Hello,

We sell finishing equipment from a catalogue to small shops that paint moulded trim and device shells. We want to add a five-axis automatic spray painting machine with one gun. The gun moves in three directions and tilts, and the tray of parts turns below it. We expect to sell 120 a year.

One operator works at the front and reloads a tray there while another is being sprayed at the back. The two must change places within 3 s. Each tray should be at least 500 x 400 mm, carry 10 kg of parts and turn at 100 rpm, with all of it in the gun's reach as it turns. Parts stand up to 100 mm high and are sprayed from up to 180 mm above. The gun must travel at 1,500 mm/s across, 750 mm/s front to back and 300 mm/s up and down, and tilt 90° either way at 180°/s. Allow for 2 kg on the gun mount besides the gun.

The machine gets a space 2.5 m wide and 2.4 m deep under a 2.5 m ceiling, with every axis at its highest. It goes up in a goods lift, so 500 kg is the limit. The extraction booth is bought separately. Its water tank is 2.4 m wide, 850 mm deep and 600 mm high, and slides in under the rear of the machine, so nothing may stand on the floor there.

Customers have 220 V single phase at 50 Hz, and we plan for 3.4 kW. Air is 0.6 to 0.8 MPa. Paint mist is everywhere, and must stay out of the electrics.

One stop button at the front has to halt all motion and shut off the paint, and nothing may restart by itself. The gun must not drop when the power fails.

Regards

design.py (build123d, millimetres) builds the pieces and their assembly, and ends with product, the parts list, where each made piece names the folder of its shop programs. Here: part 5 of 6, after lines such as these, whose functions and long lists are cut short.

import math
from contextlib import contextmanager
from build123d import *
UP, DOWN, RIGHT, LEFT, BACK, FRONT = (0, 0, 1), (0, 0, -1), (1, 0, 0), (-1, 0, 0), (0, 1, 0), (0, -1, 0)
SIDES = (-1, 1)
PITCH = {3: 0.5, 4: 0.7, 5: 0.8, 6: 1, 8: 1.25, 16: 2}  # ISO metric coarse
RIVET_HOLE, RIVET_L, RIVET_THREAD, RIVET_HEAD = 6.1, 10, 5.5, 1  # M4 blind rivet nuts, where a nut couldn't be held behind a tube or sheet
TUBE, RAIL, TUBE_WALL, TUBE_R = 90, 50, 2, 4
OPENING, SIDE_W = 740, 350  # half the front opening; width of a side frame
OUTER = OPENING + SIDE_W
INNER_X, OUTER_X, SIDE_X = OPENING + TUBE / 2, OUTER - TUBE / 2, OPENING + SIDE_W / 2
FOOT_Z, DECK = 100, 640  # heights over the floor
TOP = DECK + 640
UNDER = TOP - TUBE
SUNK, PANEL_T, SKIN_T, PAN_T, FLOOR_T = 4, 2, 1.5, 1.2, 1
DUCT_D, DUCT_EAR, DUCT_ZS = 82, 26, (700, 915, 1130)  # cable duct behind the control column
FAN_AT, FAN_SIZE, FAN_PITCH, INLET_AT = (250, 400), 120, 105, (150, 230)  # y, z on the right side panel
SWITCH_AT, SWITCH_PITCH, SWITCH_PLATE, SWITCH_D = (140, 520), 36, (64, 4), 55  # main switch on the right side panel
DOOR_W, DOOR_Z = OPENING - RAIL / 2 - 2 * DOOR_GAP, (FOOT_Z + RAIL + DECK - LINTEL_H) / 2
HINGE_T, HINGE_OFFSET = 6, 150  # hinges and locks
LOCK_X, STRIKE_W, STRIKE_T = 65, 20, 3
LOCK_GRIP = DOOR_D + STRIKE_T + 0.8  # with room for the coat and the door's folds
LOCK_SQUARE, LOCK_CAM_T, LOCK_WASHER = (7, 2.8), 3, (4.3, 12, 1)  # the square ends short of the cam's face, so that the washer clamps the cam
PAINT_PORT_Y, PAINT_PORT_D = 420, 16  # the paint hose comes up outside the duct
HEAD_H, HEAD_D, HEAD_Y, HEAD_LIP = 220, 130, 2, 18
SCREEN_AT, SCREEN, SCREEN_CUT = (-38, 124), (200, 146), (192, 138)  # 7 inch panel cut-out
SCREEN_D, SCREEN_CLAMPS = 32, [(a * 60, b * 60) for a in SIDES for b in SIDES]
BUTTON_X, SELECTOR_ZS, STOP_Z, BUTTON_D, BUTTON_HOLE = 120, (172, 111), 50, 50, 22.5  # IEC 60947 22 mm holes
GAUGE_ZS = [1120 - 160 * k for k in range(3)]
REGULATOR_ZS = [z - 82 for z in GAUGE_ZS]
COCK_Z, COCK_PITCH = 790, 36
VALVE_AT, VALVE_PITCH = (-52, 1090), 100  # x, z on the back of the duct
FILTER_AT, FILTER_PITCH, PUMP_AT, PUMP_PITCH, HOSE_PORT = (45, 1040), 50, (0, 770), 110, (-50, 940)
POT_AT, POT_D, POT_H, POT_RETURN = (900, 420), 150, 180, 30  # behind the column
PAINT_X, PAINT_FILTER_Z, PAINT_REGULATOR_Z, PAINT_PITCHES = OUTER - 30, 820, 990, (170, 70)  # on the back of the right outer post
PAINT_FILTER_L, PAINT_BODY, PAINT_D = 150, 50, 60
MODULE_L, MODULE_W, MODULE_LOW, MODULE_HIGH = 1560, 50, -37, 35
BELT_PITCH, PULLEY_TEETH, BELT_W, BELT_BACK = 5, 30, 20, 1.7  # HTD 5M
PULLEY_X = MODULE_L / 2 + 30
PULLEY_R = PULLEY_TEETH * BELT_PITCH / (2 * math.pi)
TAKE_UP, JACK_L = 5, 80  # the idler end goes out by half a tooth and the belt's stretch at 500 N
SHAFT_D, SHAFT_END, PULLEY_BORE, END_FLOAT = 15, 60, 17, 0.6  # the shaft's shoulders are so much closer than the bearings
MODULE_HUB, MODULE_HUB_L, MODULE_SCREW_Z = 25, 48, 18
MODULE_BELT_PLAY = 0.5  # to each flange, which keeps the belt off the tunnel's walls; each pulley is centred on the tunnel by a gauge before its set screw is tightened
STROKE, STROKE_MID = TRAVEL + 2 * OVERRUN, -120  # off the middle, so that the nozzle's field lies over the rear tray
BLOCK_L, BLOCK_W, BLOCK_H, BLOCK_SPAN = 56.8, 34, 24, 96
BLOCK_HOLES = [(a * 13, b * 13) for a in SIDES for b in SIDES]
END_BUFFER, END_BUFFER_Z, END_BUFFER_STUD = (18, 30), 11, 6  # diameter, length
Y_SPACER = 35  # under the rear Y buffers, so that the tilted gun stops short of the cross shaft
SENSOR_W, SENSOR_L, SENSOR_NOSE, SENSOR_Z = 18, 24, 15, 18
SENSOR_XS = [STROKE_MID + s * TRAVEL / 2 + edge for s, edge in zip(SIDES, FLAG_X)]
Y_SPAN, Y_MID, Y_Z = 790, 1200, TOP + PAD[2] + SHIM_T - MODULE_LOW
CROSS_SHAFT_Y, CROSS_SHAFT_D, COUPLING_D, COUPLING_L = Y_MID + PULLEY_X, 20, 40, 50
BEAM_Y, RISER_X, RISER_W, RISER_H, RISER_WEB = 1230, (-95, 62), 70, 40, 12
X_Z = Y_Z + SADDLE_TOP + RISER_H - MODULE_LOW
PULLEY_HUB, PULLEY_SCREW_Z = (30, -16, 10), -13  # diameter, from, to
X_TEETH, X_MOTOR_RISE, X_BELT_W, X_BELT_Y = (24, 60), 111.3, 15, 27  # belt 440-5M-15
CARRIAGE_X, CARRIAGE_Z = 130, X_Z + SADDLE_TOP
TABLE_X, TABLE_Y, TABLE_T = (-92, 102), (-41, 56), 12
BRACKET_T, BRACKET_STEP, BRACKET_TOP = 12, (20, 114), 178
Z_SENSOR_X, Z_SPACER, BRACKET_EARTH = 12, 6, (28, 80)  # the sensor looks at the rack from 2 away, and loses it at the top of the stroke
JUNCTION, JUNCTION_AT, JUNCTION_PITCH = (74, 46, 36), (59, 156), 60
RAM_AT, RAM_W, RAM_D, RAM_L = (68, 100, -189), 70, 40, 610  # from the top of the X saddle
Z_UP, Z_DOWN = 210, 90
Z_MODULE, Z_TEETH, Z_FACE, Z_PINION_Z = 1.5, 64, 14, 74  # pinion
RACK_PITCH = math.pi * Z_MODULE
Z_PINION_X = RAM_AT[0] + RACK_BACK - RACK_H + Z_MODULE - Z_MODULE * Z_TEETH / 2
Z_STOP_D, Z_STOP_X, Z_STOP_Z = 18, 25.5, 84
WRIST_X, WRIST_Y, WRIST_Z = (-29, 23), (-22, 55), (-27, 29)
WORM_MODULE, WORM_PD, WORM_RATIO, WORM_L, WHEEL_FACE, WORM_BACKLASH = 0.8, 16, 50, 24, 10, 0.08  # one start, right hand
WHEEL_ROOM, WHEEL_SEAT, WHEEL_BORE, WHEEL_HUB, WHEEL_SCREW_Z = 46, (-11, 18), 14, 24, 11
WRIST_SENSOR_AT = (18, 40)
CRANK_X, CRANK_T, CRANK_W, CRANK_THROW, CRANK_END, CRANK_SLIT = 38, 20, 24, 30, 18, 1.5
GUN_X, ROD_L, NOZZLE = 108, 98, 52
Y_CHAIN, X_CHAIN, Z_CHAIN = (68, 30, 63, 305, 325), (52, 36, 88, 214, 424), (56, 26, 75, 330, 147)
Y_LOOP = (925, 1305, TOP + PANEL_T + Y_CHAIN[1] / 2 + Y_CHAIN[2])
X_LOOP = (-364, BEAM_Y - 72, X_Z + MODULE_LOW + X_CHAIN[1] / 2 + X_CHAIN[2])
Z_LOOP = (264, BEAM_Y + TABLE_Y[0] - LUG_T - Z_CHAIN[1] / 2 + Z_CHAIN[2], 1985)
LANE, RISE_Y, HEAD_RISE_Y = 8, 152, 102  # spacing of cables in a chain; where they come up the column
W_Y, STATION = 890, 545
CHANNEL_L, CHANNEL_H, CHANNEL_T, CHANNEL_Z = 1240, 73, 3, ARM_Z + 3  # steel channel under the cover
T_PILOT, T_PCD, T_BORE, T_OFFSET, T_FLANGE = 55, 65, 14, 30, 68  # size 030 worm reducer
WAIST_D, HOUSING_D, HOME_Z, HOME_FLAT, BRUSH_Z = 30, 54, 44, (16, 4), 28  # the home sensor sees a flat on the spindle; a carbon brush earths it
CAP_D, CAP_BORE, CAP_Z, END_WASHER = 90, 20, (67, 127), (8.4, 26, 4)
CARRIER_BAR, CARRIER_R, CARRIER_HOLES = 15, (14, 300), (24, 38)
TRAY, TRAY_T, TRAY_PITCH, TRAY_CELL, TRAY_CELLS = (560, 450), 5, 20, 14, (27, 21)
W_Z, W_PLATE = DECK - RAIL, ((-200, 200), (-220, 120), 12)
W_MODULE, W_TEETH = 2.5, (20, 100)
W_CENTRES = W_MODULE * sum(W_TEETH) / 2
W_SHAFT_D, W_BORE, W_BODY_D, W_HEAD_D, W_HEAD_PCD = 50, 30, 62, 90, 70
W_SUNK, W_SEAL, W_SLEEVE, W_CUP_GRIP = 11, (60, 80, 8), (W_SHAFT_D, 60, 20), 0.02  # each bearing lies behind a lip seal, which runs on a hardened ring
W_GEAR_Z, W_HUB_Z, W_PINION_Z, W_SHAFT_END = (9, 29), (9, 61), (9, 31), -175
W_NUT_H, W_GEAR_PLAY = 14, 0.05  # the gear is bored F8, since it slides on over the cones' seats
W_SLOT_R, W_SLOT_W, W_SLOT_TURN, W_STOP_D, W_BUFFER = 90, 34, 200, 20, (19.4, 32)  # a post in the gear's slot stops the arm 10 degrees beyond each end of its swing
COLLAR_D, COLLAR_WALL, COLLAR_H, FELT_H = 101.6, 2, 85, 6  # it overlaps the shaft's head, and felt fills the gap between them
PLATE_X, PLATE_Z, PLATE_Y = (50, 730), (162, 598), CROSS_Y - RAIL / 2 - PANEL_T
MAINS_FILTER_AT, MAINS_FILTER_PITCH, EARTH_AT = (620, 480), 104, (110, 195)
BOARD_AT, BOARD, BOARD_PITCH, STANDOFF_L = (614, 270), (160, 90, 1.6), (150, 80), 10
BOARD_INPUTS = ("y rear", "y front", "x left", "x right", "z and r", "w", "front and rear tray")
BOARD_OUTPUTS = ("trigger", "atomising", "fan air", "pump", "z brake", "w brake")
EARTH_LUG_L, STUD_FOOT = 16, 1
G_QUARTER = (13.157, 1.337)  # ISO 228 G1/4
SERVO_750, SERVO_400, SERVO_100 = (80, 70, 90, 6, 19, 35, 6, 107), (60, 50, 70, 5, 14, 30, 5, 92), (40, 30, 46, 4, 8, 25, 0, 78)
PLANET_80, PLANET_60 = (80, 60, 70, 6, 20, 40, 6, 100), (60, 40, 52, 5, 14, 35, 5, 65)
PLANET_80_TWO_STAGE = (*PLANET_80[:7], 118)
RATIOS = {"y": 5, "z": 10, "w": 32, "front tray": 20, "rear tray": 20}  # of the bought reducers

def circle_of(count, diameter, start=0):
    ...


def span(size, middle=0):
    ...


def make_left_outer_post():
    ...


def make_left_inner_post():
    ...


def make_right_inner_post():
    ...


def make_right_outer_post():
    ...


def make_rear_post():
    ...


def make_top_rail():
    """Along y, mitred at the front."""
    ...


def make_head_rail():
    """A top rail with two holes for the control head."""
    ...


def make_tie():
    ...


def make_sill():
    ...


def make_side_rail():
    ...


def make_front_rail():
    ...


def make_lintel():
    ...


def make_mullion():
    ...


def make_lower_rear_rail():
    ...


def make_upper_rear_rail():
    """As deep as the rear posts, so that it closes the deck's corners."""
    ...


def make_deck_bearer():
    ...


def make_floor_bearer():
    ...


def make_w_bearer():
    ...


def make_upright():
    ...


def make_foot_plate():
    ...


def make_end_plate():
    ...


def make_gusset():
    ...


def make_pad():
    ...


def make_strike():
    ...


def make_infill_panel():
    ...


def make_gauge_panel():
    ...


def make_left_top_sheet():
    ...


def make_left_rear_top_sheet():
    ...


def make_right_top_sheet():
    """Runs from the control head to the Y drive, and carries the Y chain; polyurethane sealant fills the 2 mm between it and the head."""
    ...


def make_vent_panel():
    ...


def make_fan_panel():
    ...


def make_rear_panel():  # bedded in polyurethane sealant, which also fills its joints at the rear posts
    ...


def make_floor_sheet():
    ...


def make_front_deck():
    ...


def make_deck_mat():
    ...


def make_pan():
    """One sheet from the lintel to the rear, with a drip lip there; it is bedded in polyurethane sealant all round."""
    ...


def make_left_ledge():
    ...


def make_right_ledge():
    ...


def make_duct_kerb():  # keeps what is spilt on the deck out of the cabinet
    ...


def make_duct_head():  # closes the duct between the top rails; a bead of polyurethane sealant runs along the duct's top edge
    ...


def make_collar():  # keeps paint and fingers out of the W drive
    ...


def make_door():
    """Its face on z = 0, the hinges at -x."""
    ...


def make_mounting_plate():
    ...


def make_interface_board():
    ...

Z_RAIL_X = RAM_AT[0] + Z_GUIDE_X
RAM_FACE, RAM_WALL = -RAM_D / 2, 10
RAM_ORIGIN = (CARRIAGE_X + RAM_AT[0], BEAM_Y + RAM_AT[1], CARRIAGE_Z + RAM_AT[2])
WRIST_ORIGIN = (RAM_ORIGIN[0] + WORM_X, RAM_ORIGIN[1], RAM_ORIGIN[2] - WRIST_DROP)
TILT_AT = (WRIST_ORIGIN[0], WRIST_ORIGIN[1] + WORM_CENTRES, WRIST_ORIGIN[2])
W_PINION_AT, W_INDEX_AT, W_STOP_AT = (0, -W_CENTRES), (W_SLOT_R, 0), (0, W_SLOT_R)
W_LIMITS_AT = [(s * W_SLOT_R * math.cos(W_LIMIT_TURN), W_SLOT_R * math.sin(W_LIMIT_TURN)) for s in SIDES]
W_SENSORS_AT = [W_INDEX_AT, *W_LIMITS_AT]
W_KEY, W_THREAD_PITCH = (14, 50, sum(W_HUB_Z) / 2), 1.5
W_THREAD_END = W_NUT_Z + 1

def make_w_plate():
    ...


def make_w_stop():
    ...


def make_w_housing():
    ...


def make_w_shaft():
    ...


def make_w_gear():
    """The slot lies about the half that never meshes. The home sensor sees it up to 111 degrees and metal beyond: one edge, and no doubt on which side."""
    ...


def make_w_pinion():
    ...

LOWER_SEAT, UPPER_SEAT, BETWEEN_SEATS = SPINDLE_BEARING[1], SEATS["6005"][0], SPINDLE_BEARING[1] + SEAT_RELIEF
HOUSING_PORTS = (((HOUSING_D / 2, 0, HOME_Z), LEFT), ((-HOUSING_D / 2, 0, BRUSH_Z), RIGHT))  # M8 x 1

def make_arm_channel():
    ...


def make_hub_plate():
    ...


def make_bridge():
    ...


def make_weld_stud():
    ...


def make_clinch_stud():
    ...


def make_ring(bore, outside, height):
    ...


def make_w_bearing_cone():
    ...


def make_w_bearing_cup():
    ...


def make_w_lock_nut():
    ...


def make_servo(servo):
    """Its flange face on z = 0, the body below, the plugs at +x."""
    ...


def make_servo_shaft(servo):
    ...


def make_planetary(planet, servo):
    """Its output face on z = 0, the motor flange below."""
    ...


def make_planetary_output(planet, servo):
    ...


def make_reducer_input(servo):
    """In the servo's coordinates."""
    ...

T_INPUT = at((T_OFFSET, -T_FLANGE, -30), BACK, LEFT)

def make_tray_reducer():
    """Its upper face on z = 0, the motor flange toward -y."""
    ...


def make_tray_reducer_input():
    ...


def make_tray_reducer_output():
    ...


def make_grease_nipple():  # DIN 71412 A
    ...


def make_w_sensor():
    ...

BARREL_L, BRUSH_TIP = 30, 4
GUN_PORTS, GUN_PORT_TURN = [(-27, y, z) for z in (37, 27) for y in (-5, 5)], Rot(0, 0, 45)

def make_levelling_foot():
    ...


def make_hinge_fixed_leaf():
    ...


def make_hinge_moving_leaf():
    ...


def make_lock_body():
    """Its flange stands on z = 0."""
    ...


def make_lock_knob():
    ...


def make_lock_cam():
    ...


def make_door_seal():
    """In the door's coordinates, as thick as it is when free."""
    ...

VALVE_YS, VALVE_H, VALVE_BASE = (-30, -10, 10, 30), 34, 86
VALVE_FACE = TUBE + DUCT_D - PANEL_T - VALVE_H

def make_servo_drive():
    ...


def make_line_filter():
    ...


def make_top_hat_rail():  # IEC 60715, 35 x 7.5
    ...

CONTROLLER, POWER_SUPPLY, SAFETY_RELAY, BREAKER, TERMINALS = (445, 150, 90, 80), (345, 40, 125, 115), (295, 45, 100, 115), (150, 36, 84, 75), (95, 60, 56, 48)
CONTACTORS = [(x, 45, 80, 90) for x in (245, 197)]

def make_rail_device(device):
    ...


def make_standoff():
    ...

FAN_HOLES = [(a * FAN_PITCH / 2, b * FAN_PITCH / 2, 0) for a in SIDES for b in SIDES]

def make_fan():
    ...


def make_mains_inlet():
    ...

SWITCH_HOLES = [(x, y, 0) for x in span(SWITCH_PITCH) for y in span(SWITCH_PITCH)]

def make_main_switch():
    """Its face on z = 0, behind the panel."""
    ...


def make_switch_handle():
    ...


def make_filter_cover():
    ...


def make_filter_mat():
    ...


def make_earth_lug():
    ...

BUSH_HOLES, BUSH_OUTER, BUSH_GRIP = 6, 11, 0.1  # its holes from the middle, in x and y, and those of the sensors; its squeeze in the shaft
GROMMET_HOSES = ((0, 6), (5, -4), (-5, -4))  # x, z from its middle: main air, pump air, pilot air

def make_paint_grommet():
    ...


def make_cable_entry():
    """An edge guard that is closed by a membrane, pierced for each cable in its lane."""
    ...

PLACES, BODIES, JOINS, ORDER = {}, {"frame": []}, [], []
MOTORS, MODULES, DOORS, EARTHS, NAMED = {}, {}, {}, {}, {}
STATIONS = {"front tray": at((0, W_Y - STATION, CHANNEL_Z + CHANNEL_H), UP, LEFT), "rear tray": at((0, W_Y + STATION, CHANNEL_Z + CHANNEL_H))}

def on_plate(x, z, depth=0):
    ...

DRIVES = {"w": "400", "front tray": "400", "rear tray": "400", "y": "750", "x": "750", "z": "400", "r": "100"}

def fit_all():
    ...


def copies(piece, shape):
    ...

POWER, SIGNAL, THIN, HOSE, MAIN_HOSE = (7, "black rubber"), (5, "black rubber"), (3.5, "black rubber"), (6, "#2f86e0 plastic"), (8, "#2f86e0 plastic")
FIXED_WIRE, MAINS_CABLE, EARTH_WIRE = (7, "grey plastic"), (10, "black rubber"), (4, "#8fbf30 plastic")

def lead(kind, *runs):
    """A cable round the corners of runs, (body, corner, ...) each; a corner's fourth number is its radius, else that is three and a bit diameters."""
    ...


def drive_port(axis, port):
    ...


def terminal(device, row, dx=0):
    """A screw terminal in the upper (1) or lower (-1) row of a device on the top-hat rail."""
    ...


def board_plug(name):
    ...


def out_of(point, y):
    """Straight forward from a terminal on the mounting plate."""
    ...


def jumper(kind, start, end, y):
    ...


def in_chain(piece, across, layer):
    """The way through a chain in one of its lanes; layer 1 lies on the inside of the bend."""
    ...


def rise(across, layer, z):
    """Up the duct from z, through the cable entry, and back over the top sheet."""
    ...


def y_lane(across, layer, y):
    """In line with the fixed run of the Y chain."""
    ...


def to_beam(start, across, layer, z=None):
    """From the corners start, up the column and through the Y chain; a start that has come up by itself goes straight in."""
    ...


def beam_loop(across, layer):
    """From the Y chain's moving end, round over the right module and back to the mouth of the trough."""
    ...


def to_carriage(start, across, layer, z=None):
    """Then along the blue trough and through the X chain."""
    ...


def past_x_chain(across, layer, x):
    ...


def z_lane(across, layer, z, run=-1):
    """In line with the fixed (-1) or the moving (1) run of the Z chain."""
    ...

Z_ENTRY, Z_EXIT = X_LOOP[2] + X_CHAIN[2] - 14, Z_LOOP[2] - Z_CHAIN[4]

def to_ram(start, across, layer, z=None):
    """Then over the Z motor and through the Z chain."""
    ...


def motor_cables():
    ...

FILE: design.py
def sensor_cables():
    tail, middle = SENSOR_L - SENSOR_NOSE, MODULE_W / 2 + SENSOR_W / 2
    start = [out_of(board_plug(name), 286 + 8 * k) for k, name in enumerate(BOARD_INPUTS)]
    listed = []
    for k, (along, layer) in enumerate(zip(SENSOR_XS, SIDES)):
        x, y, floor, lane = Y_SPAN - middle, Y_MID - along, TOP + 5, Y_SPAN + 60 - 6 * k
        listed.append(lead(THIN, ("frame", *start[k], *rise(-4, layer, start[k][1][2]), (lane, 340, floor), (lane, y, floor), (x, y, floor), (x, y, Y_Z + SENSOR_Z - tail))))
        loop, y, z = beam_loop(-3, layer), BEAM_Y - middle, X_Z - 8 - 6 * k
        listed.append(lead(THIN, *to_beam(start[2 + k], -3, layer), ("beam", *loop, (Y_SPAN - 80, *loop[2][1:]), (Y_SPAN - 180, y, z), (along, y, z), (along, y, X_Z + SENSOR_Z - tail))))
    box = Vector(CARRIAGE_X + JUNCTION_AT[0], BEAM_Y + TABLE_Y[1] - BRACKET_T - JUNCTION[2] / 2, CARRIAGE_Z + JUNCTION_AT[1])
    under, inlet = box.Z - JUNCTION[1] / 2, past_x_chain(-1, 0, box.X - 15)
    up = *start[4], *rise(0, 1, start[4][1][2]), y_lane(-1, 0, PAINT_PORT_Y - 60)
    listed.append(lead(THIN, *to_carriage(up, -1, 0), ("carriage", inlet, (inlet[0], box.Y, inlet[2] - 10), (inlet[0], box.Y, under))))
    y, z, left = BEAM_Y + TABLE_Y[1] + Z_SPACER + SENSOR_W / 2, CARRIAGE_Z + TABLE_T / 2, CARRIAGE_X + Z_SENSOR_X - 35
    listed.append(lead(THIN, ("carriage", (box.X - JUNCTION[0] / 2, box.Y, box.Z), (left + 22, box.Y, box.Z), (left + 22, y + 30, box.Z - 10), (left, y + 30, z), (left, y, z), (CARRIAGE_X + Z_SENSOR_X - tail, y, z))))
    x, y, z = WRIST_ORIGIN[0] + WRIST_SENSOR_AT[0] - tail, WRIST_ORIGIN[1] + WRIST_SENSOR_AT[1], WRIST_ORIGIN[2] + WRIST_Z[1] + SENSOR_W / 2
    bend, back = z_lane(-1, 0, Z_ENTRY - 20), RAM_ORIGIN[1] + RAM_D / 2 + 3
    listed.append(lead(THIN, ("carriage", (box.X + 10, box.Y, under), (box.X + 10, box.Y, bend[2]), (box.X + 10, *bend[1:]), bend), *in_chain("Z chain", 1, 0),
                       ("ram", z_lane(-1, 0, Z_EXIT - 50, 1), (Z_LOOP[0] - 8, back + 4, Z_EXIT - 120), (x - 16, back, Z_EXIT - 220), (x - 16, back, z + 110), (x - 16, y, z + 40), (x - 16, y, z), (x, y, z))))
    socket, front = out_of(board_plug("w"), 250)
    x, z, foot = W_INDEX_AT[0], socket[2] + 60, W_Z + W_GEAR_Z[0] - 47
    listed.append(lead(THIN, ("frame", socket, front, (*front[:2], z), (35, front[1], z), (35, PLATE_Y + 150, z), (x, W_Y, z), (x, W_Y, foot))))
    for k, (x, y) in enumerate(W_LIMITS_AT):
        (socket, front), low = out_of(terminal(CONTROLLER, -1, 9 * k - 67.5), 286 - 6 * k), FOOT_Z + RAIL + 5
        listed.append(lead(THIN, ("frame", socket, front, (*front[:2], low), (x, front[1], low), (x, W_Y + y, low), (x, W_Y + y, foot))))
    socket, below = board_plug(BOARD_INPUTS[-1]), W_Z + W_SHAFT_END - 150
    for s, place in zip(SIDES, STATIONS.values()):
        start, run, x = out_of((socket[0] + 2 * s, *socket[1:]), 230 + 3 * s), -20 + 4 * s, s * BUSH_OUTER
        end, out = ((place * Pos(WAIST_D / 2 + 1 + BARREL_L + reach, 0, HOME_Z)).position for reach in (0, 25))
        listed.append(lead(THIN, ("frame", *start, (*start[1][:2], z - 20), (run, start[1][1], z - 20), (run, PLATE_Y + 100, below), (run, W_Y - 60, below), (x, W_Y, below), (x, W_Y, below + 30)),
                           ("arm", (x, W_Y, CHANNEL_Z), (x, W_Y, out.Z), (out.X, W_Y + s * 120, out.Z), out, end)))
    return listed


def control_cables():
    filter_in, filter_out = (on_plate(MAINS_FILTER_AT[0], MAINS_FILTER_AT[1] + s * 30, 45) for s in SIDES)
    inlet, back, turn = terminal(BREAKER, -1), OUTER - SUNK - SKIN_T - SWITCH_D, OUTER - 105
    line, load = ((SWITCH_AT[0] - s * 10, SWITCH_AT[1] + s * 10) for s in SIDES)
    listed = [lead(MAINS_CABLE, ("frame", (OUTER - SUNK - 14, *INLET_AT), (turn, *INLET_AT), (turn, *line), (back, *line))),
              lead(MAINS_CABLE, ("frame", (back, *load), (turn, *load), (turn, load[0], inlet[2]), (inlet[0], load[0], inlet[2]), inlet))]
    listed += [jumper(FIXED_WIRE, *pair) for pair in (
        (terminal(BREAKER, 1, 4.5), filter_in, 200), (filter_out, terminal(CONTACTORS[0], 1), 150), (terminal(CONTACTORS[0], -1), terminal(CONTACTORS[1], -1), 260),
        (terminal(CONTACTORS[1], 1), terminal(TERMINALS, -1, 4.5), 270), (terminal(BREAKER, 1, -4.5), terminal(POWER_SUPPLY, -1), 240))]
    listed += [jumper(FIXED_WIRE, terminal(TERMINALS, 1, 8 * (k - 3)), drive_port(axis, "mains"), 110) for k, axis in enumerate(DRIVES)]
    bus = [terminal(CONTROLLER, 1, -22.5), *[drive_port(axis, "bus") for axis in DRIVES][::-1]]
    listed += [jumper(THIN, a, b, 218) for a, b in zip(bus, bus[1:])]
    listed += [jumper(SIGNAL, *pair) for pair in (
        (terminal(POWER_SUPPLY, 1, 4.5), terminal(CONTROLLER, 1, -49.5), 260), (terminal(POWER_SUPPLY, 1, 13.5), board_plug("supply"), 245), (terminal(CONTROLLER, -1, 49.5), board_plug("controller"), 290),
        (terminal(SAFETY_RELAY, -1, -18), board_plug("stop"), 225), (terminal(POWER_SUPPLY, 1, -4.5), terminal(SAFETY_RELAY, 1, 18), 245), (terminal(SAFETY_RELAY, 1, 9), terminal(CONTROLLER, 1, -58.5), 235),
        (terminal(SAFETY_RELAY, 1, -18), terminal(CONTACTORS[0], 1, 18), 250), (terminal(SAFETY_RELAY, 1, -9), terminal(CONTACTORS[1], 1, 18), 240))]
    fan = (OUTER - SUNK - SKIN_T - 30, FAN_AT[0] + 40, FAN_AT[1] - FAN_SIZE / 2)
    start = out_of(board_plug("fan"), fan[1])
    listed.append(lead(THIN, ("frame", *start, (fan[0], fan[1], start[1][2]), fan)))
    for k, y in enumerate(VALVE_YS):
        x, z, start = SIDE_X + VALVE_AT[0] + 16, VALVE_AT[1] + y, out_of(board_plug(BOARD_OUTPUTS[k]), 120 - 5 * k)
        listed.append(lead(THIN, ("frame", *start, (x, *start[1][1:]), (x, start[1][1], z), (x, VALVE_FACE, z))))
    backs = [(SCREEN_AT[0] - 20, SCREEN_D, SCREEN_AT[1]), *[(BUTTON_X, BUTTON_D, z) for z in (*SELECTOR_ZS, STOP_Z - 3, STOP_Z + 3)]]
    sources = [terminal(device, -1, dx) for device, dx in ((CONTROLLER, -13.5), (SAFETY_RELAY, 18), (CONTROLLER, 22.5), (SAFETY_RELAY, 9), (SAFETY_RELAY, 0))]
    for k, (source, (x, depth, z)) in enumerate(zip(sources, backs)):
        lane, start = SIDE_X + 10 * (k - 2), out_of(source, HEAD_RISE_Y + 12 - 6 * k)
        listed.append(lead(SIGNAL, ("frame", *start, (lane, HEAD_RISE_Y, source[2] - 25), (lane, HEAD_RISE_Y, TOP + z), (SIDE_X + x, HEAD_RISE_Y, TOP + z), (SIDE_X + x, HEAD_Y + depth, TOP + z))))
    return listed


def earth_wires():
    lug = lambda name, out=0: tuple((EARTHS[name] * Pos(out, 0, 0)).position)
    inlet, plate_end, frame_end, gantry, arm = (terminal(TERMINALS, -1, dx) for dx in (-4.5, 22.5, 13.5, -13.5, -22.5))
    below, over, loop = W_Z + W_SHAFT_END - 135, CHANNEL_Z + 30, beam_loop(-1, 1)
    x, y, z = lug("beam", 54)
    upper = past_x_chain(-1, 1, lug("carriage")[0])
    drop, bend = (upper[0], lug("carriage")[1], upper[2]), z_lane(-1, 1, upper[2])
    routes = [
        [("frame", (OUTER - SUNK - 14, INLET_AT[0], INLET_AT[1] + 5), (inlet[0], INLET_AT[0], inlet[2]), inlet)],
        [("frame", *out_of(plate_end, 330), (plate_end[0], 330, EARTH_AT[1]), (plate_end[0], *lug("plate")[1:]), lug("plate"))],
        [("frame", *out_of(frame_end, 315), (frame_end[0], 315, lug("frame")[2]), (lug("frame", 40)[0], 315, lug("frame")[2]), lug("frame", 40), lug("frame"))],
        [("frame", *out_of(arm, 330), (-45, 330, arm[2]), (-45, PLATE_Y + 100, below), (-45, W_Y, below), (0, W_Y, below), (0, W_Y, below + 30)),
         ("arm", (0, W_Y, CHANNEL_Z), (0, W_Y, over), (0, W_Y + 60, over), lug("arm", 16), lug("arm"))],
        [*to_beam(out_of(gantry, 215), -1, 1, 340), ("beam", *loop[:2], (loop[1][0], 1040, loop[1][2]), (x + 8, 1110, z), (x + 8, y, z), lug("beam"))],
        [("beam", lug("beam"), (x, y, z), (x, loop[2][1], z), (x, loop[2][1], X_LOOP[2] - X_CHAIN[2] + LANE / 2)), *in_chain("X chain", 1, 1), ("carriage", upper, drop, lug("carriage"))],
        [("carriage", lug("carriage"), drop, (drop[0], *bend[1:]), bend), *in_chain("Z chain", 1, 1), ("ram", z_lane(-1, 1, Z_EXIT - 30, 1), lug("ram", 20), lug("ram"))],
        [("ram", lug("ram foot"), lug("ram foot", 45), (*lug("ram foot", 45)[:2], WRIST_ORIGIN[2] + 90)), ("gun", lug("crank", 40), lug("crank"))]]
    for s, place in zip(SIDES, STATIONS.values()):
        end, out = ((place * Pos(-WAIST_D / 2 - BARREL_L - reach, 0, BRUSH_Z)).position for reach in (0, 25))
        routes.append([("arm", end, out, (out.X, W_Y + s * 150, out.Z), (out.X, W_Y + 40, over), (0, W_Y + 60, over), lug("arm", 16), lug("arm"))])
    for name, door in DOORS.items():
        post = f"post {door['side']}"
        routes.append([("frame", lug(post), lug(post, 100), (door["side"] * (OPENING - 30), *lug(post, 100)[1:])), (name, lug(name, 100), lug(name))])
    return [lead(EARTH_WIRE, *route) for route in routes]


def hoses():
    wall, port, middle = TUBE + DUCT_D, (SIDE_X + HOSE_PORT[0], HOSE_PORT[1]), SUNK + PANEL_T + 25
    air, pump, valves = (SIDE_X + x for x in (FILTER_AT[0], PUMP_AT[0], VALVE_AT[0]))
    inlets, outlets = ([(SIDE_X + s * 18, middle, z) for z in REGULATOR_ZS] for s in SIDES)
    cock, y, foot = (OUTER + 5.5, TUBE / 2 + 20, COCK_Z), wall + 30, VALVE_AT[1] - VALVE_BASE / 2
    main, drive, pilot = ((port[0] + x, port[1] + z) for x, z in GROMMET_HOSES)
    listed = [lead(MAIN_HOSE, ("frame", cock, (cock[0], y, COCK_Z), (cock[0], y, FILTER_AT[1]), (air + 18, y, FILTER_AT[1]))),
              lead(MAIN_HOSE, ("frame", (air - 18, y, FILTER_AT[1]), (main[0], y + 10, FILTER_AT[1]), (main[0], y + 10, main[1]), (main[0], wall - 45, main[1]), (valves - 14, wall - 45, port[1] + 50),
                               (valves - 14, wall - 10, foot - 20), (valves - 14, wall - 10, foot)))]
    for gauge, z in zip(GAUGE_ZS, REGULATOR_ZS):
        listed.append(lead(HOSE, ("frame", (SIDE_X, middle + 25, z), (SIDE_X, middle + 48, z), (SIDE_X, middle + 48, gauge), (SIDE_X, SUNK + 40, gauge))))
    for k in (0, 1):
        x, z = valves - 10 * k, VALVE_AT[1] + VALVE_YS[1 + k]
        listed.append(lead(HOSE, ("frame", (x, VALVE_FACE, z), (x, middle, z), (x, middle, inlets[k][2]), inlets[k])))
    listed.append(lead(HOSE, ("frame", (valves + 14, wall - 10, foot), (valves + 14, wall - 10, foot - 25), (valves + 8, 70, foot - 70), (valves - 20, middle, foot - 150), (valves - 20, middle, inlets[2][2]), inlets[2])))
    behind = [(point, (SIDE_X + 54, middle, point[2]), (SIDE_X + 54, TUBE + 22, point[2])) for point in outlets]
    (x, z), high = drive, VALVE_AT[1] + VALVE_YS[3]
    listed.append(lead(HOSE, ("frame", (x, VALVE_FACE, high), (x, TUBE, high), (x, TUBE, z), (x, wall + 125, z), (pump, wall + 125, PUMP_AT[1]), (pump, wall + 86, PUMP_AT[1]))))
    (x, z), face, axis = pilot, TUBE + PAINT_D, TUBE + PAINT_D - PAINT_BODY / 2
    listed.append(lead(HOSE, ("frame", *behind[2], (x, TUBE + 22, z), (x, wall + 90, z), (PAINT_X, wall + 90, z - 15), (PAINT_X, wall + 30, PAINT_REGULATOR_Z), (PAINT_X, face, PAINT_REGULATOR_Z))))
    low, high = PUMP_AT[1] - 55, DECK + POT_H + 60
    listed.append(lead(MAIN_HOSE, ("frame", (*POT_AT, DECK + POT_H + 15), (*POT_AT, high), (pump - 75, wall + 130, high), (pump - 75, wall + 130, low), (pump - 75, wall + 58, low), (pump - 40, wall + 58, low))))
    high, (below, above) = PUMP_AT[1] + 55, span(PAINT_BODY, PAINT_REGULATOR_Z)
    listed.append(lead(MAIN_HOSE, ("frame", (pump + 40, wall + 58, high), (PAINT_X, wall + 58, high), (PAINT_X, face, high))))
    listed.append(lead(MAIN_HOSE, ("frame", (PAINT_X, axis, PAINT_FILTER_Z + PAINT_FILTER_L / 2), (PAINT_X, axis, below))))
    x, z, back = PAINT_X + 12, below + 10, POT_AT[0] + POT_RETURN
    listed.append(lead(HOSE, ("frame", (x, face, z), (x, POT_AT[1], z), (back, POT_AT[1], z - 40), (back, POT_AT[1], DECK + 60))))
    paint = (PAINT_X, axis, above), (PAINT_X, axis, UNDER - 70), (Y_LOOP[0], PAINT_PORT_Y, UNDER - 40), y_lane(0, 1, PAINT_PORT_Y)
    trigger = [(valves + x, VALVE_FACE - y, VALVE_AT[1] + VALVE_YS[0]) for x, y in ((0, 0), (0, 30), (55, 30))]
    gun = Pos(TILT_AT[0] + GUN_X, TILT_AT[1], TILT_AT[2] - CRANK_THROW) * GUN_PORT_TURN
    for k, (start, lane, fitting) in enumerate(zip((trigger, behind[0], behind[1], paint), ((0, -1), (1, -1), (1, 1), (0, 1)), GUN_PORTS)):
        dx, dz, (x, y, z) = 7 * (k % 2), 7 * (k // 2), RAM_ORIGIN
        end, run = ((gun * Pos(*fitting) * Pos(-out, 0, 0)).position for out in (0, 60))
        loop = [z_lane(*lane, Z_EXIT - 20, 1), (x + 102 + dx, y - dz, Z_EXIT - 130, 200), (x + 108 + dx, y - dz, z + 110, 200), (x + 78 + dx, y - 45 - dz, z + 5, 120), (x - 62 + dx, y - 45 - dz, end.Z + 16)]
        listed.append(lead(HOSE, *to_ram(start, *lane, start[-1][2] + 60), ("ram", *loop), ("gun", run, end)))
    return listed


def cables():
    return motor_cables() + sensor_cables() + control_cables() + earth_wires() + hoses()


# ================================================================ pieces
WHITE, BLUE, SILVER, BLACK = "#d9dcda paint", "#3f6cb8 paint", "aluminium", "black plastic"
STEEL, SHEET, STAINLESS, SHAFT_STEEL, ALLOY, PROFILE = "mild steel S235", "steel DC01", "stainless steel 304", "steel C45", "aluminium 6061-T6", "aluminium 6063-T6"
MADE = {
    (STEEL, WHITE): ["Left outer post", "Left inner post", "Right inner post", "Right outer post", "Rear post", "Top rail", "Head rail", "Tie", "Sill", "Side rail", "Front rail", "Lintel", "Mullion",
                     "Lower rear rail", "Upper rear rail", "Deck bearer", "Floor bearer", "W bearer", "Upright", "Foot plate", "End plate", "Gusset", "Pad", "Strike", "W plate", "Y drive bracket",
                     "W stop", "Left ledge", "Right ledge"],
    (SHEET, WHITE): ["Infill panel", "Gauge panel", "Left top sheet", "Right top sheet", "Vent panel", "Fan panel", "Rear panel", "Floor sheet", "Front deck", "Duct", "Head shell", "Head back",
                     "Left rear top sheet", "Duct kerb", "Duct head"],
    (SHEET, BLUE): ["Door"],
    (SHEET, "#6f9ff0 paint"): ["Chain trough"],
    (SHEET, "black paint"): ["Z chain plate", "Ram chain lug"],
    (SHEET, "zinc steel"): ["Sensor flag", "Y chain lug", "X chain lug", "Tilt finger"],
    (STEEL, "grey paint"): ["Arm channel", "Hub plate", "Bridge"],
    (STEEL, "blackened steel"): ["W housing"],
    ("galvanised steel DX51D", "zinc steel"): ["Mounting plate"],
    (STAINLESS, "stainless steel"): ["Pan", "Collar", "Arm cover", "Arm end", "Cross shaft", "Worm shaft", "Wrist shaft", "Gun rod", "Pad shim", "Tray peg"],
    (SHAFT_STEEL, "blackened steel"): ["Idler shaft", "Drive shaft", "Through shaft", "Z pinion", "Rack", "W shaft", "W gear", "W pinion", "Spindle"],
    (PROFILE, SILVER): ["Module body", "End cap", "Ram", "Fixture strip"],
    (ALLOY, SILVER): ["Cheek", "Belt clamp", "Saddle", "Riser", "Carriage plate", "Z bracket", "Z stop", "Ram foot", "Neck", "Tilt motor mount", "Wrist housing", "Wrist cover", "Crank",
                      "Spindle housing", "Spindle cap", "Carrier arm", "Tray stop", "Clamp plate", "Stop block", "End cover"],
    (ALLOY, "black paint"): ["Motor cheek"],
    ("aluminium 5052-H32", SILVER): ["Tray"],
    ("PA12", BLACK): ["Belt guard", "Pinion guard"],
    ("card", "#d6ab6c card"): ["Deck mat"],
    ("FR4", "green plastic"): ["Interface board"],
}


def tapped(size, points, way, depth, pitch=None, male=False):
    return [{"male": male, "d": size, "pitch": pitch or PITCH[size], "from": list(p), "to": list(Vector(p) + Vector(way) * depth)} for p in points]


def bought(name, finish, material=None, grams=None, threads=None, **words):
    return {k: v for k, v in dict(bought=name, finish=finish, material=material, grams=grams, threads=threads, **words).items() if v}


def bought_pieces():
    origin, pieces = [(0, 0, 0)], {}
    for piece in PLACES:
        kind, _, size = piece.partition(" screw ")
        if kind == "Jack":
            pieces[piece] = bought("fully threaded socket head screw " + size, "blackened steel", "steel", threads=tapped(5, origin, DOWN, JACK_L, male=True))
        elif size:
            pieces[piece] = {"bought": {"Cap": "ISO4762 ", "Button": "ISO7380 ", "Flat": "ISO10642 ", "Set": "ISO4026 "}[kind] + size}
        elif piece.startswith("Bearing"):
            pieces[piece] = {"bought": "BEARING " + piece.split()[1]}
        elif piece.startswith("Dowel"):
            pieces[piece] = {"bought": "ISO2338 " + piece.split()[1]}
        elif piece.startswith("Key"):
            pieces[piece] = bought("parallel key DIN 6885 A " + piece.split()[1], "steel", "steel")
    pieces.update({f"Nut M{d}": {"bought": f"ISO4032 M{d}"} for d in (3, 4, 5, 16)})
    pieces.update({f"Lock nut M{d}": {"bought": f"ISO10511 M{d}"} for d in (4, 6)})
    for piece, kind, head in (("Rivet nut", "countersunk", 0), ("Arm rivet nut", "flat head", RIVET_HEAD), ("Head rivet nut", "flat head", RIVET_HEAD)):
        pieces[piece] = bought(f"blind rivet nut M4, {kind}, knurled, grip 0.5 to 3", "zinc steel", "steel", threads=tapped(4, [(0, 0, head - RIVET_L)], UP, RIVET_THREAD), set=True)
    for piece, name, grams in (("Servo 750", "750 W 2.39 N m", 2200), ("Servo 400", "400 W 1.27 N m", 1150), ("Servo 400 braked", "400 W 1.27 N m with 24 V holding brake of 1.5 N m", 1550), ("Servo 100", "100 W 0.32 N m", 450)):
        name = f"AC servo motor 220 V {name}, 3000 rpm, absolute encoder"
        pieces[piece], pieces[piece + " shaft"] = bought(name, BLACK, grams=0.95 * grams), bought(name, "steel", "steel")
    for piece, planet, servo, axis, grams in (("Reducer 80", PLANET_80, SERVO_750, "y", 2100), ("Reducer 80 two-stage", PLANET_80_TWO_STAGE, SERVO_400, "w", 2600), ("Reducer 60", PLANET_60, SERVO_400, "z", 900)):
        name = f"planetary reducer PLE{planet[0]} {RATIOS[axis]}:1 with clamp hub"
        threads = tapped(planet[3], [(*p, 0) for p in circle_of(4, planet[2], 45)], DOWN, 11) + tapped(servo[3], [(*p, -planet[7]) for p in circle_of(4, servo[2], 45)], UP, 11)
        pieces.update({piece: bought(name, SILVER, grams=0.85 * grams, threads=threads), piece + " output": bought(name, "steel", "steel"), piece + " input": bought(name, "steel", "steel")})
    for watts in set(DRIVES.values()):
        pieces["Servo drive " + watts] = bought(f"AC servo drive 220 V {watts} W", "dark grey plastic", grams=1000)
    worm_box, worm_set, guide, taper = "worm reducer NMRV030 20:1 with servo flange and clamp hub", "worm and wheel, module 0.8, 50:1, right hand", "linear guide EG15 with rail EGR15U", "tapered roller bearing 32010"
    hinge, lock, panel, gauge, gun = "butt hinge 40 x 52", "key-locking quarter-turn cam lock M20", "touch panel 7 inch 24 V 8 W", "panel pressure gauge 40, 0 to 1 MPa", "automatic air spray gun, 1.3 mm nozzle"
    box_threads = tapped(6, [(*p, 0) for p in circle_of(4, T_PCD, 45)], DOWN, 11) + tapped(5, [(T_INPUT * Pos(*p)).position for p in circle_of(4, SERVO_400[2], 45)], BACK, 11)
    ports = [thread for s in SIDES for thread in tapped(G_QUARTER[0], [(s * 21, 0, -25)], (-s, 0, 0), 8, G_QUARTER[1])]
    button = tapped(22, origin, DOWN, 20, 1.5, True)
    pieces.update({
        "Tray reducer": bought(worm_box, "#3f6cb8 paint", grams=850, threads=box_threads), "Tray reducer input": bought(worm_box, "steel", grams=120), "Tray reducer output": bought(worm_box, "steel", grams=230),
        "Worm": bought(worm_set, "steel", "steel"), "Worm pin": {"bought": "ISO2338 3x10"},
        "Worm wheel": bought(worm_set, "bronze", "phosphor bronze", threads=tapped(4, [(-WHEEL_HUB / 2, 0, WHEEL_SCREW_Z)], RIGHT, (WHEEL_HUB - WHEEL_BORE) / 2)),
        "Shaft seal": bought("radial shaft seal 12x19x5 FKM", "black rubber", "rubber FKM"), "Worm shim": bought("shim ring DIN 988 13x19x0.3", "steel", "steel"),
        "W seal": bought("radial shaft seal 60x80x8 NBR", "black rubber", "rubber NBR"), "W sleeve": bought("hardened inner ring IR 50x60x20, ground without lead", "steel", "steel"),
        "Grease nipple": bought("grease nipple DIN 71412 A M6", "zinc steel", "steel", threads=tapped(6, origin, DOWN, 5.5, male=True)),
        "W buffer": bought("polyurethane sleeve 32 x 29 to stretch over 20, 90 Shore A", "black rubber", "rubber"),
        "End buffer": bought("cellular polyurethane buffer 18 x 30 on a steel plate with stud M6", "#c9a45c plastic", grams=12, threads=tapped(6, origin, DOWN, END_BUFFER_STUD, male=True)),
        "Buffer spacer": bought(f"hexagon standoff M6 x {Y_SPACER}", "zinc steel", "steel",
                                threads=tapped(6, origin, DOWN, END_BUFFER_STUD, male=True) + tapped(6, [(0, 0, Y_SPACER)], DOWN, 2 * END_BUFFER_STUD)),
        "Guide rail": bought(guide, "steel", "steel"), "Ram rail": bought(guide, "steel", "steel"), "Guide block": bought(guide, "steel", grams=150, threads=tapped(4, [(*p, BLOCK_H) for p in BLOCK_HOLES], DOWN, 6)),
        "Buffer": bought("buffer 20 x 22, rubber on a steel bush of 14", "black rubber", "rubber"),
        "Module pulley": bought(f"timing pulley HTD 5M, 30 teeth, {BELT_W + 2 * MODULE_BELT_PLAY:g} between flanges", SILVER, "aluminium", threads=tapped(4, [(-MODULE_HUB / 2, 0, MODULE_SCREW_Z)], RIGHT, (MODULE_HUB - PULLEY_BORE) / 2)),
        **{piece: bought(f"timing pulley HTD 5M, {teeth} teeth", SILVER, "aluminium", threads=tapped(4, [(-PULLEY_HUB[0] / 2, 0, PULLEY_SCREW_Z)], RIGHT, (PULLEY_HUB[0] - bore) / 2))
           for piece, teeth, bore in zip(("Motor pulley", "Beam pulley"), X_TEETH, (SERVO_750[4], SHAFT_D))},
        "Module belt": bought("open-ended timing belt HTD 5M, 20 wide, steel cords, cut to 3300", "black rubber", "rubber"), "Motor belt": bought("timing belt HTD 440-5M-15", "black rubber", "rubber"),
        "Coupling": bought("backlash-free clamp jaw coupling 40 x 50, 26 N m, bores 15 and 20", SILVER, "aluminium"), "Tilt coupling": bought("clamp beam coupling 19 x 28, bores 8", SILVER, "aluminium"),
        "W bearing cup": bought(taper, "steel", grams=120), "W bearing cone": bought(taper, "steel", grams=260),
        "W lock nut": bought("shaft nut with locking insert KMK 10 M50x1.5", "steel", "steel", threads=tapped(W_SHAFT_D, origin, UP, W_NUT_H, W_THREAD_PITCH)),
        "End washer": bought("shaft end washer 8.4 x 26 x 4", "zinc steel", "steel"), "Cable bush": bought("strain-relief bush for seven cables, 30", "black rubber", "rubber"),
        "Earth washer": bought("serrated lock washer DIN 6798 A M5", "zinc steel", "steel"), "Earth lug": bought("ring lug M5 for earth wires, 4 to 10 mm2", "tin", "copper"),
        "Weld stud": bought("weld stud M5x12 with earthing flange", "steel", "mild steel S235", threads=tapped(5, [(0, 0, STUD_FOOT)], UP, 12 - STUD_FOOT, male=True)), "Clinch stud": {"bought": "STUD M5x12"},
        "Cable entry": bought("membrane cable entry plate for 2 mm sheet, IP54", "black rubber", "rubber"), "Head edge guard": bought("edge grommet for 1.5 mm sheet", "black rubber", "rubber"),
        "Push-in fitting": bought("push-in fitting G1/4 for 6 mm tube", "chrome", "brass", threads=tapped(G_QUARTER[0], origin, DOWN, 7, G_QUARTER[1], True)),
        "Paint pot": bought("paint pot 3 l with lid, suction tube and strainer", "stainless steel", STAINLESS), "Sensor spacer": bought("spacer 4.5 x 16 x 6", SILVER, "aluminium"),
        "Sensor": bought("inductive proximity sensor 24 V NPN, 5 mm", "#c8323c plastic", grams=20),
        "W sensor": bought("inductive proximity sensor M12x1 24 V NPN, 4 mm", "chrome", grams=30, threads=tapped(12, origin, DOWN, 45, 1, True)),
        "Nut M12x1": bought("sensor nut M12x1", "chrome", "brass", threads=tapped(12, origin, UP, 4, 1)), "Nut M8x1": {"bought": "ISO4035 M8x1"},
        "Tray sensor": bought("inductive proximity sensor M8x1 24 V NPN, 2 mm", "chrome", grams=12, threads=tapped(8, origin, DOWN, BARREL_L, 1, True)),
        "Earthing brush": bought("sprung carbon earthing brush in a holder M8x1", "brass", grams=12, threads=tapped(8, [(0, 0, -BRUSH_TIP)], DOWN, BARREL_L - BRUSH_TIP, 1, True)),
        "Cable tie": bought("cable tie 3.6", "white plastic", "PA6"), "Tie mount": bought("screw-on cable tie mount", "white plastic", "PA6"),
        "Y chain": bought("cable chain 24 x 58, R63", "#1d2129 plastic", grams=600), "X chain": bought("cable chain 30 x 42, R88", "#1d2129 plastic", grams=700), "Z chain": bought("cable chain 20 x 46, R75", "#1d2129 plastic", grams=450),
        "Gun": bought(gun, "#123c9c paint", grams=420, threads=tapped(6, [(0, 21, 0)], FRONT, 15)), "Air cap": bought(gun, "blackened steel", grams=40),
        "Levelling foot": bought("levelling foot M16 x 100, pad 80", "zinc steel", grams=480, threads=tapped(16, [(0, 0, 34)], UP, 96, male=True)),
        "Hinge fixed leaf": bought(hinge, "black paint", "zinc"), "Hinge moving leaf": bought(hinge, "black paint", "zinc"),
        "Lock body": bought(lock, "black paint", "zinc", threads=tapped(20, origin, DOWN, 17, 1.5, True)),
        "Lock knob": bought(lock, "black paint", "zinc", threads=tapped(4, [(0, 0, -LOCK_GRIP - LOCK_SQUARE[1])], UP, 10)), "Lock cam": bought("lock cam 34 with square hole", "zinc steel", "steel"),
        "Lock washer": bought("large washer ISO 7093 M4", "zinc steel", "steel"), "Door seal": bought("self-adhesive EPDM foam strip 9 x 3", "black rubber", "foam"),
        "Head seal": bought("self-adhesive EPDM foam strip 4 x 1.5", "black rubber", "foam"), "Collar felt": bought("felt strip 6 x 4, cut to 295", "grey plastic", grams=2),
        "Nut M20x1.5": bought("panel nut M20x1.5", "zinc steel", "steel", threads=tapped(20, origin, UP, 5, 1.5)),
        "Touch panel": bought(panel, BLACK, grams=500, threads=tapped(4, [(*p, -SCREEN_D) for p in SCREEN_CLAMPS], UP, 8)), "Touch screen": bought(panel, "white plastic", grams=40),
        "Panel clamp": bought("fixing clamp for a touch panel", "zinc steel", "steel"), "Chain anchor": bought("cable chain end bracket with tie comb", "#1d2129 plastic", "PA6"),
        "Selector": bought("selector switch 22 mm, 24 V", BLACK, grams=50, threads=button), "Stop button": bought("emergency stop button 22 mm, two break contacts", "#c8403c plastic", grams=60, threads=button),
        "Button nut": bought("ring nut M22x1.5", BLACK, "PA6", threads=tapped(22, origin, UP, 6, 1.5)),
        "Gauge": bought(gauge, BLACK, grams=80), "Gauge dial": bought(gauge, "#cfcdd2 paint", grams=5),
        "Regulator": bought("air pressure regulator G1/4, 0.05 to 0.85 MPa", BLACK, grams=200, threads=tapped(30, origin, UP, 14, 1.5, True) + ports),
        "Regulator nut": bought("ring nut M30x1.5", BLACK, "PA6", threads=tapped(30, origin, UP, 7, 1.5)),
        "Air cock": bought("venting air shut-off valve for 8 mm tube, 1 MPa", "#d8404a plastic", grams=90), "Air filter": bought("air filter regulator G1/4, 1 MPa", "grey plastic", grams=350),
        "Paint pump": bought("air-driven diaphragm paint pump 3/8", SILVER, grams=2300), "Valve island": bought("four 3/2 solenoid valves 24 V 3 W on a manifold, venting when off", SILVER, grams=460),
        "Paint filter": bought("paint filter 100 mesh with surge chamber, 1 MPa", "stainless steel", grams=700),
        "Paint regulator": bought("air-piloted paint regulator with return valve, 0.02 to 0.4 MPa", "stainless steel", grams=550),
        "Junction box": bought("sensor junction box IP65", BLACK, grams=90), "Grommet": bought("membrane grommet 32", "black rubber", "rubber"), "Paint grommet": bought("grommet 16", "black rubber", "rubber"),
        "Line filter": bought("line filter 250 V 20 A", "zinc steel", grams=400), "Top hat rail": bought("top-hat rail IEC 60715 35 x 7.5", "zinc steel", "steel"),
        "Controller": bought("eight-axis motion controller 24 V 10 W", "dark grey plastic", grams=550), "Power supply": bought("power supply 220 V to 24 V 5 A", SILVER, grams=600),
        "Contactor": bought("contactor 25 A with mirror contact, coil 24 V", "grey plastic", grams=370), "Breaker": bought("two-pole circuit breaker 220 V C20", "white plastic", grams=220),
        "Safety relay": bought("two-channel emergency stop relay 24 V, monitored start, with instant and delayed contacts", "#e0c020 plastic", grams=350),
        "Main switch": bought("two-pole load-break switch 250 V 32 A", "grey plastic", grams=180, threads=tapped(4, SWITCH_HOLES, DOWN, 10)),
        "Switch handle": bought("padlockable main switch handle 64 x 64, IP65", "#c8403c plastic", grams=70),
        "Filter cover": bought("fan filter 120 with G3 mat", BLACK, "ABS"), "Filter mat": bought("fan filter 120 with G3 mat", "white plastic", "foam"),
        "Terminal block": bought("terminal block with earth terminals, 4 mm2", "grey plastic", grams=120),
        "Standoff": bought("hexagon standoff M3 x 10", "brass", "brass", threads=tapped(3, origin, DOWN, 6, male=True) + tapped(3, [(0, 0, STANDOFF_L)], DOWN, 7)),
        "Fan": bought("fan 120 x 38, 24 V 4 W", BLACK, grams=400, threads=tapped(4, FAN_HOLES, UP, 10)),
        "Mains inlet": bought("mains inlet socket, three poles, 250 V 25 A, M20x1.5", BLACK, grams=25, threads=tapped(20, origin, DOWN, 10, 1.5, True)),
        "Workpiece": bought("moulded trim frame to be painted", "#aeb4b4 plastic", "ABS", prop=True),
    })
    return pieces


def made_pieces():
    pieces = {name: {"folder": name.lower().replace(" ", "_"), "material": material, "finish": finish} for (material, finish), names in MADE.items() for name in names}
    pieces["W shaft"]["threads"] = tapped(W_SHAFT_D, [(0, 0, W_SHAFT_END)], UP, W_THREAD_END - W_SHAFT_END, W_THREAD_PITCH, True)
    pieces["Spindle housing"]["threads"] = [thread for point, way in HOUSING_PORTS for thread in tapped(8, [point], way, (HOUSING_D - BETWEEN_SEATS) / 2, 1)]
    pieces["W plate"]["threads"] = tapped(12, [(*p, 0) for p in W_SENSORS_AT], DOWN, W_PLATE[2], 1)
    return pieces


# ================================================================ joints and drives
def joint(name, kind, on, moves, place, axis=None, **words):
    place = place if isinstance(place, Location) else Pos(*place)
    return {"name": name, "type": kind, "on": on, "moves": moves, "at": list(place.position), "axis": axis or [round(c, 6) for c in place.z_axis.direction], **words}

X_RANGE = [end - CARRIAGE_X for end in span(STROKE, STROKE_MID)]
Y_RANGE = [end - BEAM_Y for end in span(STROKE - Y_SPACER, Y_MID - STROKE_MID - Y_SPACER / 2)]
DEGREES_PER_MM = 360 / (PULLEY_TEETH * BELT_PITCH)


def joints():
    listed = [
        joint("y", "slide", "frame", "beam", (Y_SPAN, BEAM_Y, Y_Z), BACK, range=Y_RANGE),
        joint("x", "slide", "beam", "carriage", (CARRIAGE_X, BEAM_Y, X_Z), RIGHT, range=X_RANGE),
        joint("z", "slide", "carriage", "ram", (CARRIAGE_X + Z_RAIL_X, RAM_ORIGIN[1] + RAM_FACE, CARRIAGE_Z + Z_STOP_Z), UP, range=[-Z_DOWN, Z_UP]),
        joint("r", "hinge", "ram", "gun", TILT_AT, RIGHT, range=[-90, 90]),
        joint("w", "hinge", "frame", "arm", (0, W_Y, W_Z), UP, range=[0, 180]),
        *[joint(tray, "hinge", "arm", tray, place) for tray, place in STATIONS.items()],
        joint("y shaft", "hinge", "frame", "y shaft", (Y_SPAN, CROSS_SHAFT_Y, Y_Z), LEFT),
        joint("left y idler", "hinge", "frame", "left y idler", (-Y_SPAN, Y_MID - PULLEY_X, Y_Z), LEFT),
        joint("right y idler", "hinge", "frame", "right y idler", (Y_SPAN, Y_MID - PULLEY_X, Y_Z), LEFT),
        joint("x shaft", "hinge", "beam", "x shaft", (PULLEY_X, BEAM_Y, X_Z), BACK),
        joint("x idler", "hinge", "beam", "x idler", (-PULLEY_X, BEAM_Y, X_Z), BACK),
        joint("z pinion", "hinge", "carriage", "z pinion", (CARRIAGE_X + Z_PINION_X, BEAM_Y + TABLE_Y[1], CARRIAGE_Z + Z_PINION_Z), BACK),
        joint("w pinion", "hinge", "frame", "w pinion", (0, W_Y - W_CENTRES, W_Z), UP)]
    for axis, on in (("y", "frame"), ("x", "beam"), ("z", "carriage"), ("r", "ram"), ("w", "frame"), ("front tray", "arm"), ("rear tray", "arm")):
        listed.append(joint(axis + " rotor", "hinge", on, axis + " rotor", MOTORS[axis]["place"]))
    for name, door in DOORS.items():
        side = door["side"]
        listed.append(joint(name, "hinge", "frame", name, (side * OPENING, -HINGE_T, DOOR_Z), (0, 0, side), range=[0, 180], after={name + " lock": 90}, holds_by="hand"))
        listed.append(joint(name + " lock", "hinge", name, name + " lock", (side * LOCK_X, 0, DOOR_Z), BACK, holds_by=door["lock"]))
    return listed


def stops():
    ends = [("x", X_RANGE[k], MODULES["x"]["clamp"], MODULES["x"]["buffers"][k]) for k in (0, 1)]
    ends += [("y", Y_RANGE[k], MODULES["right y"]["clamp"], MODULES["right y"]["buffers"][1 - k]) for k in (0, 1)]
    ends += [("z", end, buffer, NAMED["z stop"]) for end, buffer in zip((Z_UP, -Z_DOWN), NAMED["z buffers"])]
    for name, door in DOORS.items():
        ends += [(name, 0, door["door"], NAMED["strike"][door["side"]]), (name, 180, *door["leaves"])]
    return [{"joint": name, "at": value, "between": pair} for name, value, *pair in ends]


def couples():
    listed = []
    for axis, name in (("y", "right y"), ("x", "x")):
        module = MODULES[name]
        listed.append({"follows": axis + " shaft", "drive": axis, "ratio": DEGREES_PER_MM, "between": [module["pulley"], module["clamp"]], "belt": module["belt"]})
    for name, module in MODULES.items():
        listed.append({"follows": name + " idler", "drive": name[-1] + " shaft", "between": [module["idler"], module["pulley"]], "belt": module["belt"]})
    listed += [
        {"follows": "x rotor", "drive": "x shaft", "between": MOTORS["x"]["gearing"], "belt": MOTORS["x"]["belt"]},
        {"follows": "z pinion", "drive": "z", "ratio": -360 / (RACK_PITCH * Z_TEETH), "between": [NAMED["z pinion"], NAMED["rack"]]},
        {"follows": "w pinion", "drive": "w", "ratio": -W_TEETH[1] / W_TEETH[0], "between": [NAMED["w pinion"], NAMED["w gear"]]},
        {"follows": "r rotor", "drive": "r", "ratio": -WORM_RATIO, "between": MOTORS["r"]["gearing"]}]
    for axis, drive in (("y", "y shaft"), ("z", "z pinion"), ("w", "w pinion"), ("front tray", "front tray"), ("rear tray", "rear tray")):
        listed.append({"follows": axis + " rotor", "drive": drive, "ratio": RATIOS[axis], "between": MOTORS[axis]["gearing"], "unit": True})
    return listed


def drives():
    """Rated motor torque x ratio x efficiency, over the radius on a slide; on r, what the bronze wheel bears. The drives limit the peak to twice that, for the reducers' sake."""
    ratings = {"y": (2.39 * RATIOS["y"] * 0.95 / PULLEY_R * 1000, 750), "x": (2.39 * X_TEETH[1] / X_TEETH[0] * 0.94 / PULLEY_R * 1000, 1500), "z": (1.27 * RATIOS["z"] * 0.93 / (Z_MODULE * Z_TEETH / 2) * 1000, 300),
               "r": (5, 180), "w": (1.27 * RATIOS["w"] * W_TEETH[1] / W_TEETH[0] * 0.88, 90), **{tray: (1.27 * RATIOS[tray] * 0.71, 600) for tray in STATIONS}}
    return [{"joint": axis, "by": MOTORS[axis]["by"], "rated": int(rated), "peak": 2 * int(rated), "speed": speed, "brake": axis in ("z", "w")} for axis, (rated, speed) in ratings.items()]


TRAY_TOP = CHANNEL_Z + CHANNEL_H + CAP_Z[1] + CARRIER_BAR + TRAY_T

if __name__ == "__main__":
    fit_all()
    assembly = Compound(children=[
        *copies("Front rail", make_front_rail()),  # Front rail
        *copies("Left inner post", make_left_inner_post()),  # Left inner post
        *copies("Tie", make_tie()),  # Tie
        *copies("Left outer post", make_left_outer_post()),  # Left outer post
        *copies("Side rail", make_side_rail()),  # Side rail
        *copies("Sill", make_sill()),  # Sill
        *copies("Rear post", make_rear_post()),  # Rear post
        *copies("Right inner post", make_right_inner_post()),  # Right inner post
        *copies("Right outer post", make_right_outer_post()),  # Right outer post
        *copies("Mullion", make_mullion()),  # Mullion
        *copies("Lintel", make_lintel()),  # Lintel
        *copies("Strike", make_strike()),  # Strike
        *copies("Lower rear rail", make_lower_rear_rail()),  # Lower rear rail
        *copies("Upper rear rail", make_upper_rear_rail()),  # Upper rear rail
        *copies("Floor bearer", make_floor_bearer()),  # Floor bearer
        *copies("Upright", make_upright()),  # Upright
        *copies("Deck bearer", make_deck_bearer()),  # Deck bearer
        *copies("W bearer", make_w_bearer()),  # W bearer
        *copies("W plate", make_w_plate()),  # W plate
        *copies("W stop", make_w_stop()),  # W stop
        *copies("Top rail", make_top_rail()),  # Top rail
        *copies("End plate", make_end_plate()),  # End plate
        *copies("Gusset", make_gusset()),  # Gusset
        *copies("Infill panel", make_infill_panel()),  # Infill panel
        *copies("Left top sheet", make_left_top_sheet()),  # Left top sheet
        *copies("Left rear top sheet", make_left_rear_top_sheet()),  # Left rear top sheet
        *copies("Left ledge", make_left_ledge()),  # Left ledge
        *copies("Weld stud", make_weld_stud()),  # Weld stud
        *copies("Earth washer", make_ring(5.3, 10, 1)),  # Earth washer
        *copies("Earth lug", make_earth_lug()),  # Earth lug
        *copies("Vent panel", make_vent_panel()),  # Vent panel
        *copies("Pad", make_pad()),  # Pad
        *copies("Foot plate", make_foot_plate()),  # Foot plate
        *copies("Head rail", make_head_rail()),  # Head rail
        *copies("Gauge panel", make_gauge_panel()),  # Gauge panel
        *copies("Right ledge", make_right_ledge()),  # Right ledge
        *copies("Duct kerb", make_duct_kerb()),  # Duct kerb
        *copies("Duct head", make_duct_head()),  # Duct head
        *copies("Right top sheet", make_right_top_sheet()),  # Right top sheet
        *copies("Fan panel", make_fan_panel()),  # Fan panel
        *copies("Floor sheet", make_floor_sheet()),  # Floor sheet
        *copies("Cable entry", make_cable_entry()),  # Cable entry
        *copies("Paint grommet", make_paint_grommet()),  # Paint grommet
        *copies("Levelling foot", make_levelling_foot()),  # Levelling foot
        *copies("W housing", make_w_housing()),  # W housing
        *copies("W bearing cup", make_w_bearing_cup()),  # W bearing cup
        *copies("W bearing cone", make_w_bearing_cone()),  # W bearing cone
        *copies("W seal", make_ring(*W_SEAL)),  # W seal
        *copies("W sleeve", make_ring(*W_SLEEVE)),  # W sleeve
        *copies("Grease nipple", make_grease_nipple()),  # Grease nipple
        *copies("Reducer 80 two-stage", make_planetary(PLANET_80_TWO_STAGE, SERVO_400)),  # Reducer 80 two-stage
        *copies("Reducer 80 two-stage output", make_planetary_output(PLANET_80_TWO_STAGE, SERVO_400)),  # Reducer 80 two-stage output
        *copies("Reducer 80 two-stage input", make_reducer_input(SERVO_400)),  # Reducer 80 two-stage input
        *copies("Reducer 80", make_planetary(PLANET_80, SERVO_750)),  # Reducer 80
        *copies("Reducer 80 output", make_planetary_output(PLANET_80, SERVO_750)),  # Reducer 80 output
        *copies("Reducer 80 input", make_reducer_input(SERVO_750)),  # Reducer 80 input
        *copies("Servo 750", make_servo(SERVO_750)),  # Servo 750
        *copies("Servo 750 shaft", make_servo_shaft(SERVO_750)),  # Servo 750 shaft
        *copies("W pinion", make_w_pinion()),  # W pinion
        *copies("W sensor", make_w_sensor()),  # W sensor
        *copies("W buffer", make_ring(*W_BUFFER, W_GEAR_Z[1])),  # W buffer
        *copies("W shaft", make_w_shaft()),  # W shaft
        *copies("W gear", make_w_gear()),  # W gear
        *copies("W lock nut", make_w_lock_nut()),  # W lock nut
        *copies("Fan", make_fan()),  # Fan
        *copies("Filter cover", make_filter_cover()),  # Filter cover
        *copies("Filter mat", make_filter_mat()),  # Filter mat
        *copies("Main switch", make_main_switch()),  # Main switch
        *copies("Switch handle", make_switch_handle()),  # Switch handle
        *copies("Mains inlet", make_mains_inlet()),  # Mains inlet
        *copies("Mounting plate", make_mounting_plate()),  # Mounting plate
        *copies("Clinch stud", make_clinch_stud()),  # Clinch stud
        *copies("Servo drive 750", make_servo_drive()),  # Servo drive 750
        *copies("Servo drive 400", make_servo_drive()),  # Servo drive 400
        *copies("Servo drive 100", make_servo_drive()),  # Servo drive 100
        *copies("Line filter", make_line_filter()),  # Line filter
        *copies("Top hat rail", make_top_hat_rail()),  # Top hat rail
        *copies("Controller", make_rail_device(CONTROLLER)),  # Controller
        *copies("Power supply", make_rail_device(POWER_SUPPLY)),  # Power supply
        *copies("Safety relay", make_rail_device(SAFETY_RELAY)),  # Safety relay
        *copies("Contactor", make_rail_device(CONTACTORS[0])),  # Contactor
        *copies("Breaker", make_rail_device(BREAKER)),  # Breaker
        *copies("Terminal block", make_rail_device(TERMINALS)),  # Terminal block
        *copies("Standoff", make_standoff()),  # Standoff
        *copies("Interface board", make_interface_board()),  # Interface board
        *copies("Door", make_door()),  # Door
        *copies("Door seal", make_door_seal()),  # Door seal
        *copies("Hinge fixed leaf", make_hinge_fixed_leaf()),  # Hinge fixed leaf
        *copies("Hinge moving leaf", make_hinge_moving_leaf()),  # Hinge moving leaf
        *copies("Lock body", make_lock_body()),  # Lock body
        *copies("Lock knob", make_lock_knob()),  # Lock knob
        *copies("Lock cam", make_lock_cam()),  # Lock cam
        *copies("Lock washer", make_ring(*LOCK_WASHER)),  # Lock washer
        *copies("Pan", make_pan()),  # Pan
        *copies("Collar", make_collar()),  # Collar
        *copies("Collar felt", make_ring(W_HEAD_D, COLLAR_D - 2 * COLLAR_WALL, FELT_H)),  # Collar felt
        *copies("Front deck", make_front_deck()),  # Front deck
        *copies("Deck mat", make_deck_mat()),  # Deck mat
        *copies("Rear panel", make_rear_panel()),  # Rear panel
        *copies("Arm channel", make_arm_channel()),  # Arm channel
        *copies("Hub plate", make_hub_plate()),  # Hub plate
        *copies("Bridge", make_bridge()),  # Bridge
        *copies("Tray reducer", make_tray_reducer()),  # Tray reducer
        *copies("Tray reducer output", make_tray_reducer_output()),  # Tray reducer output
        *copies("Tray reducer input", make_tray_reducer_input()),  # Tray reducer input
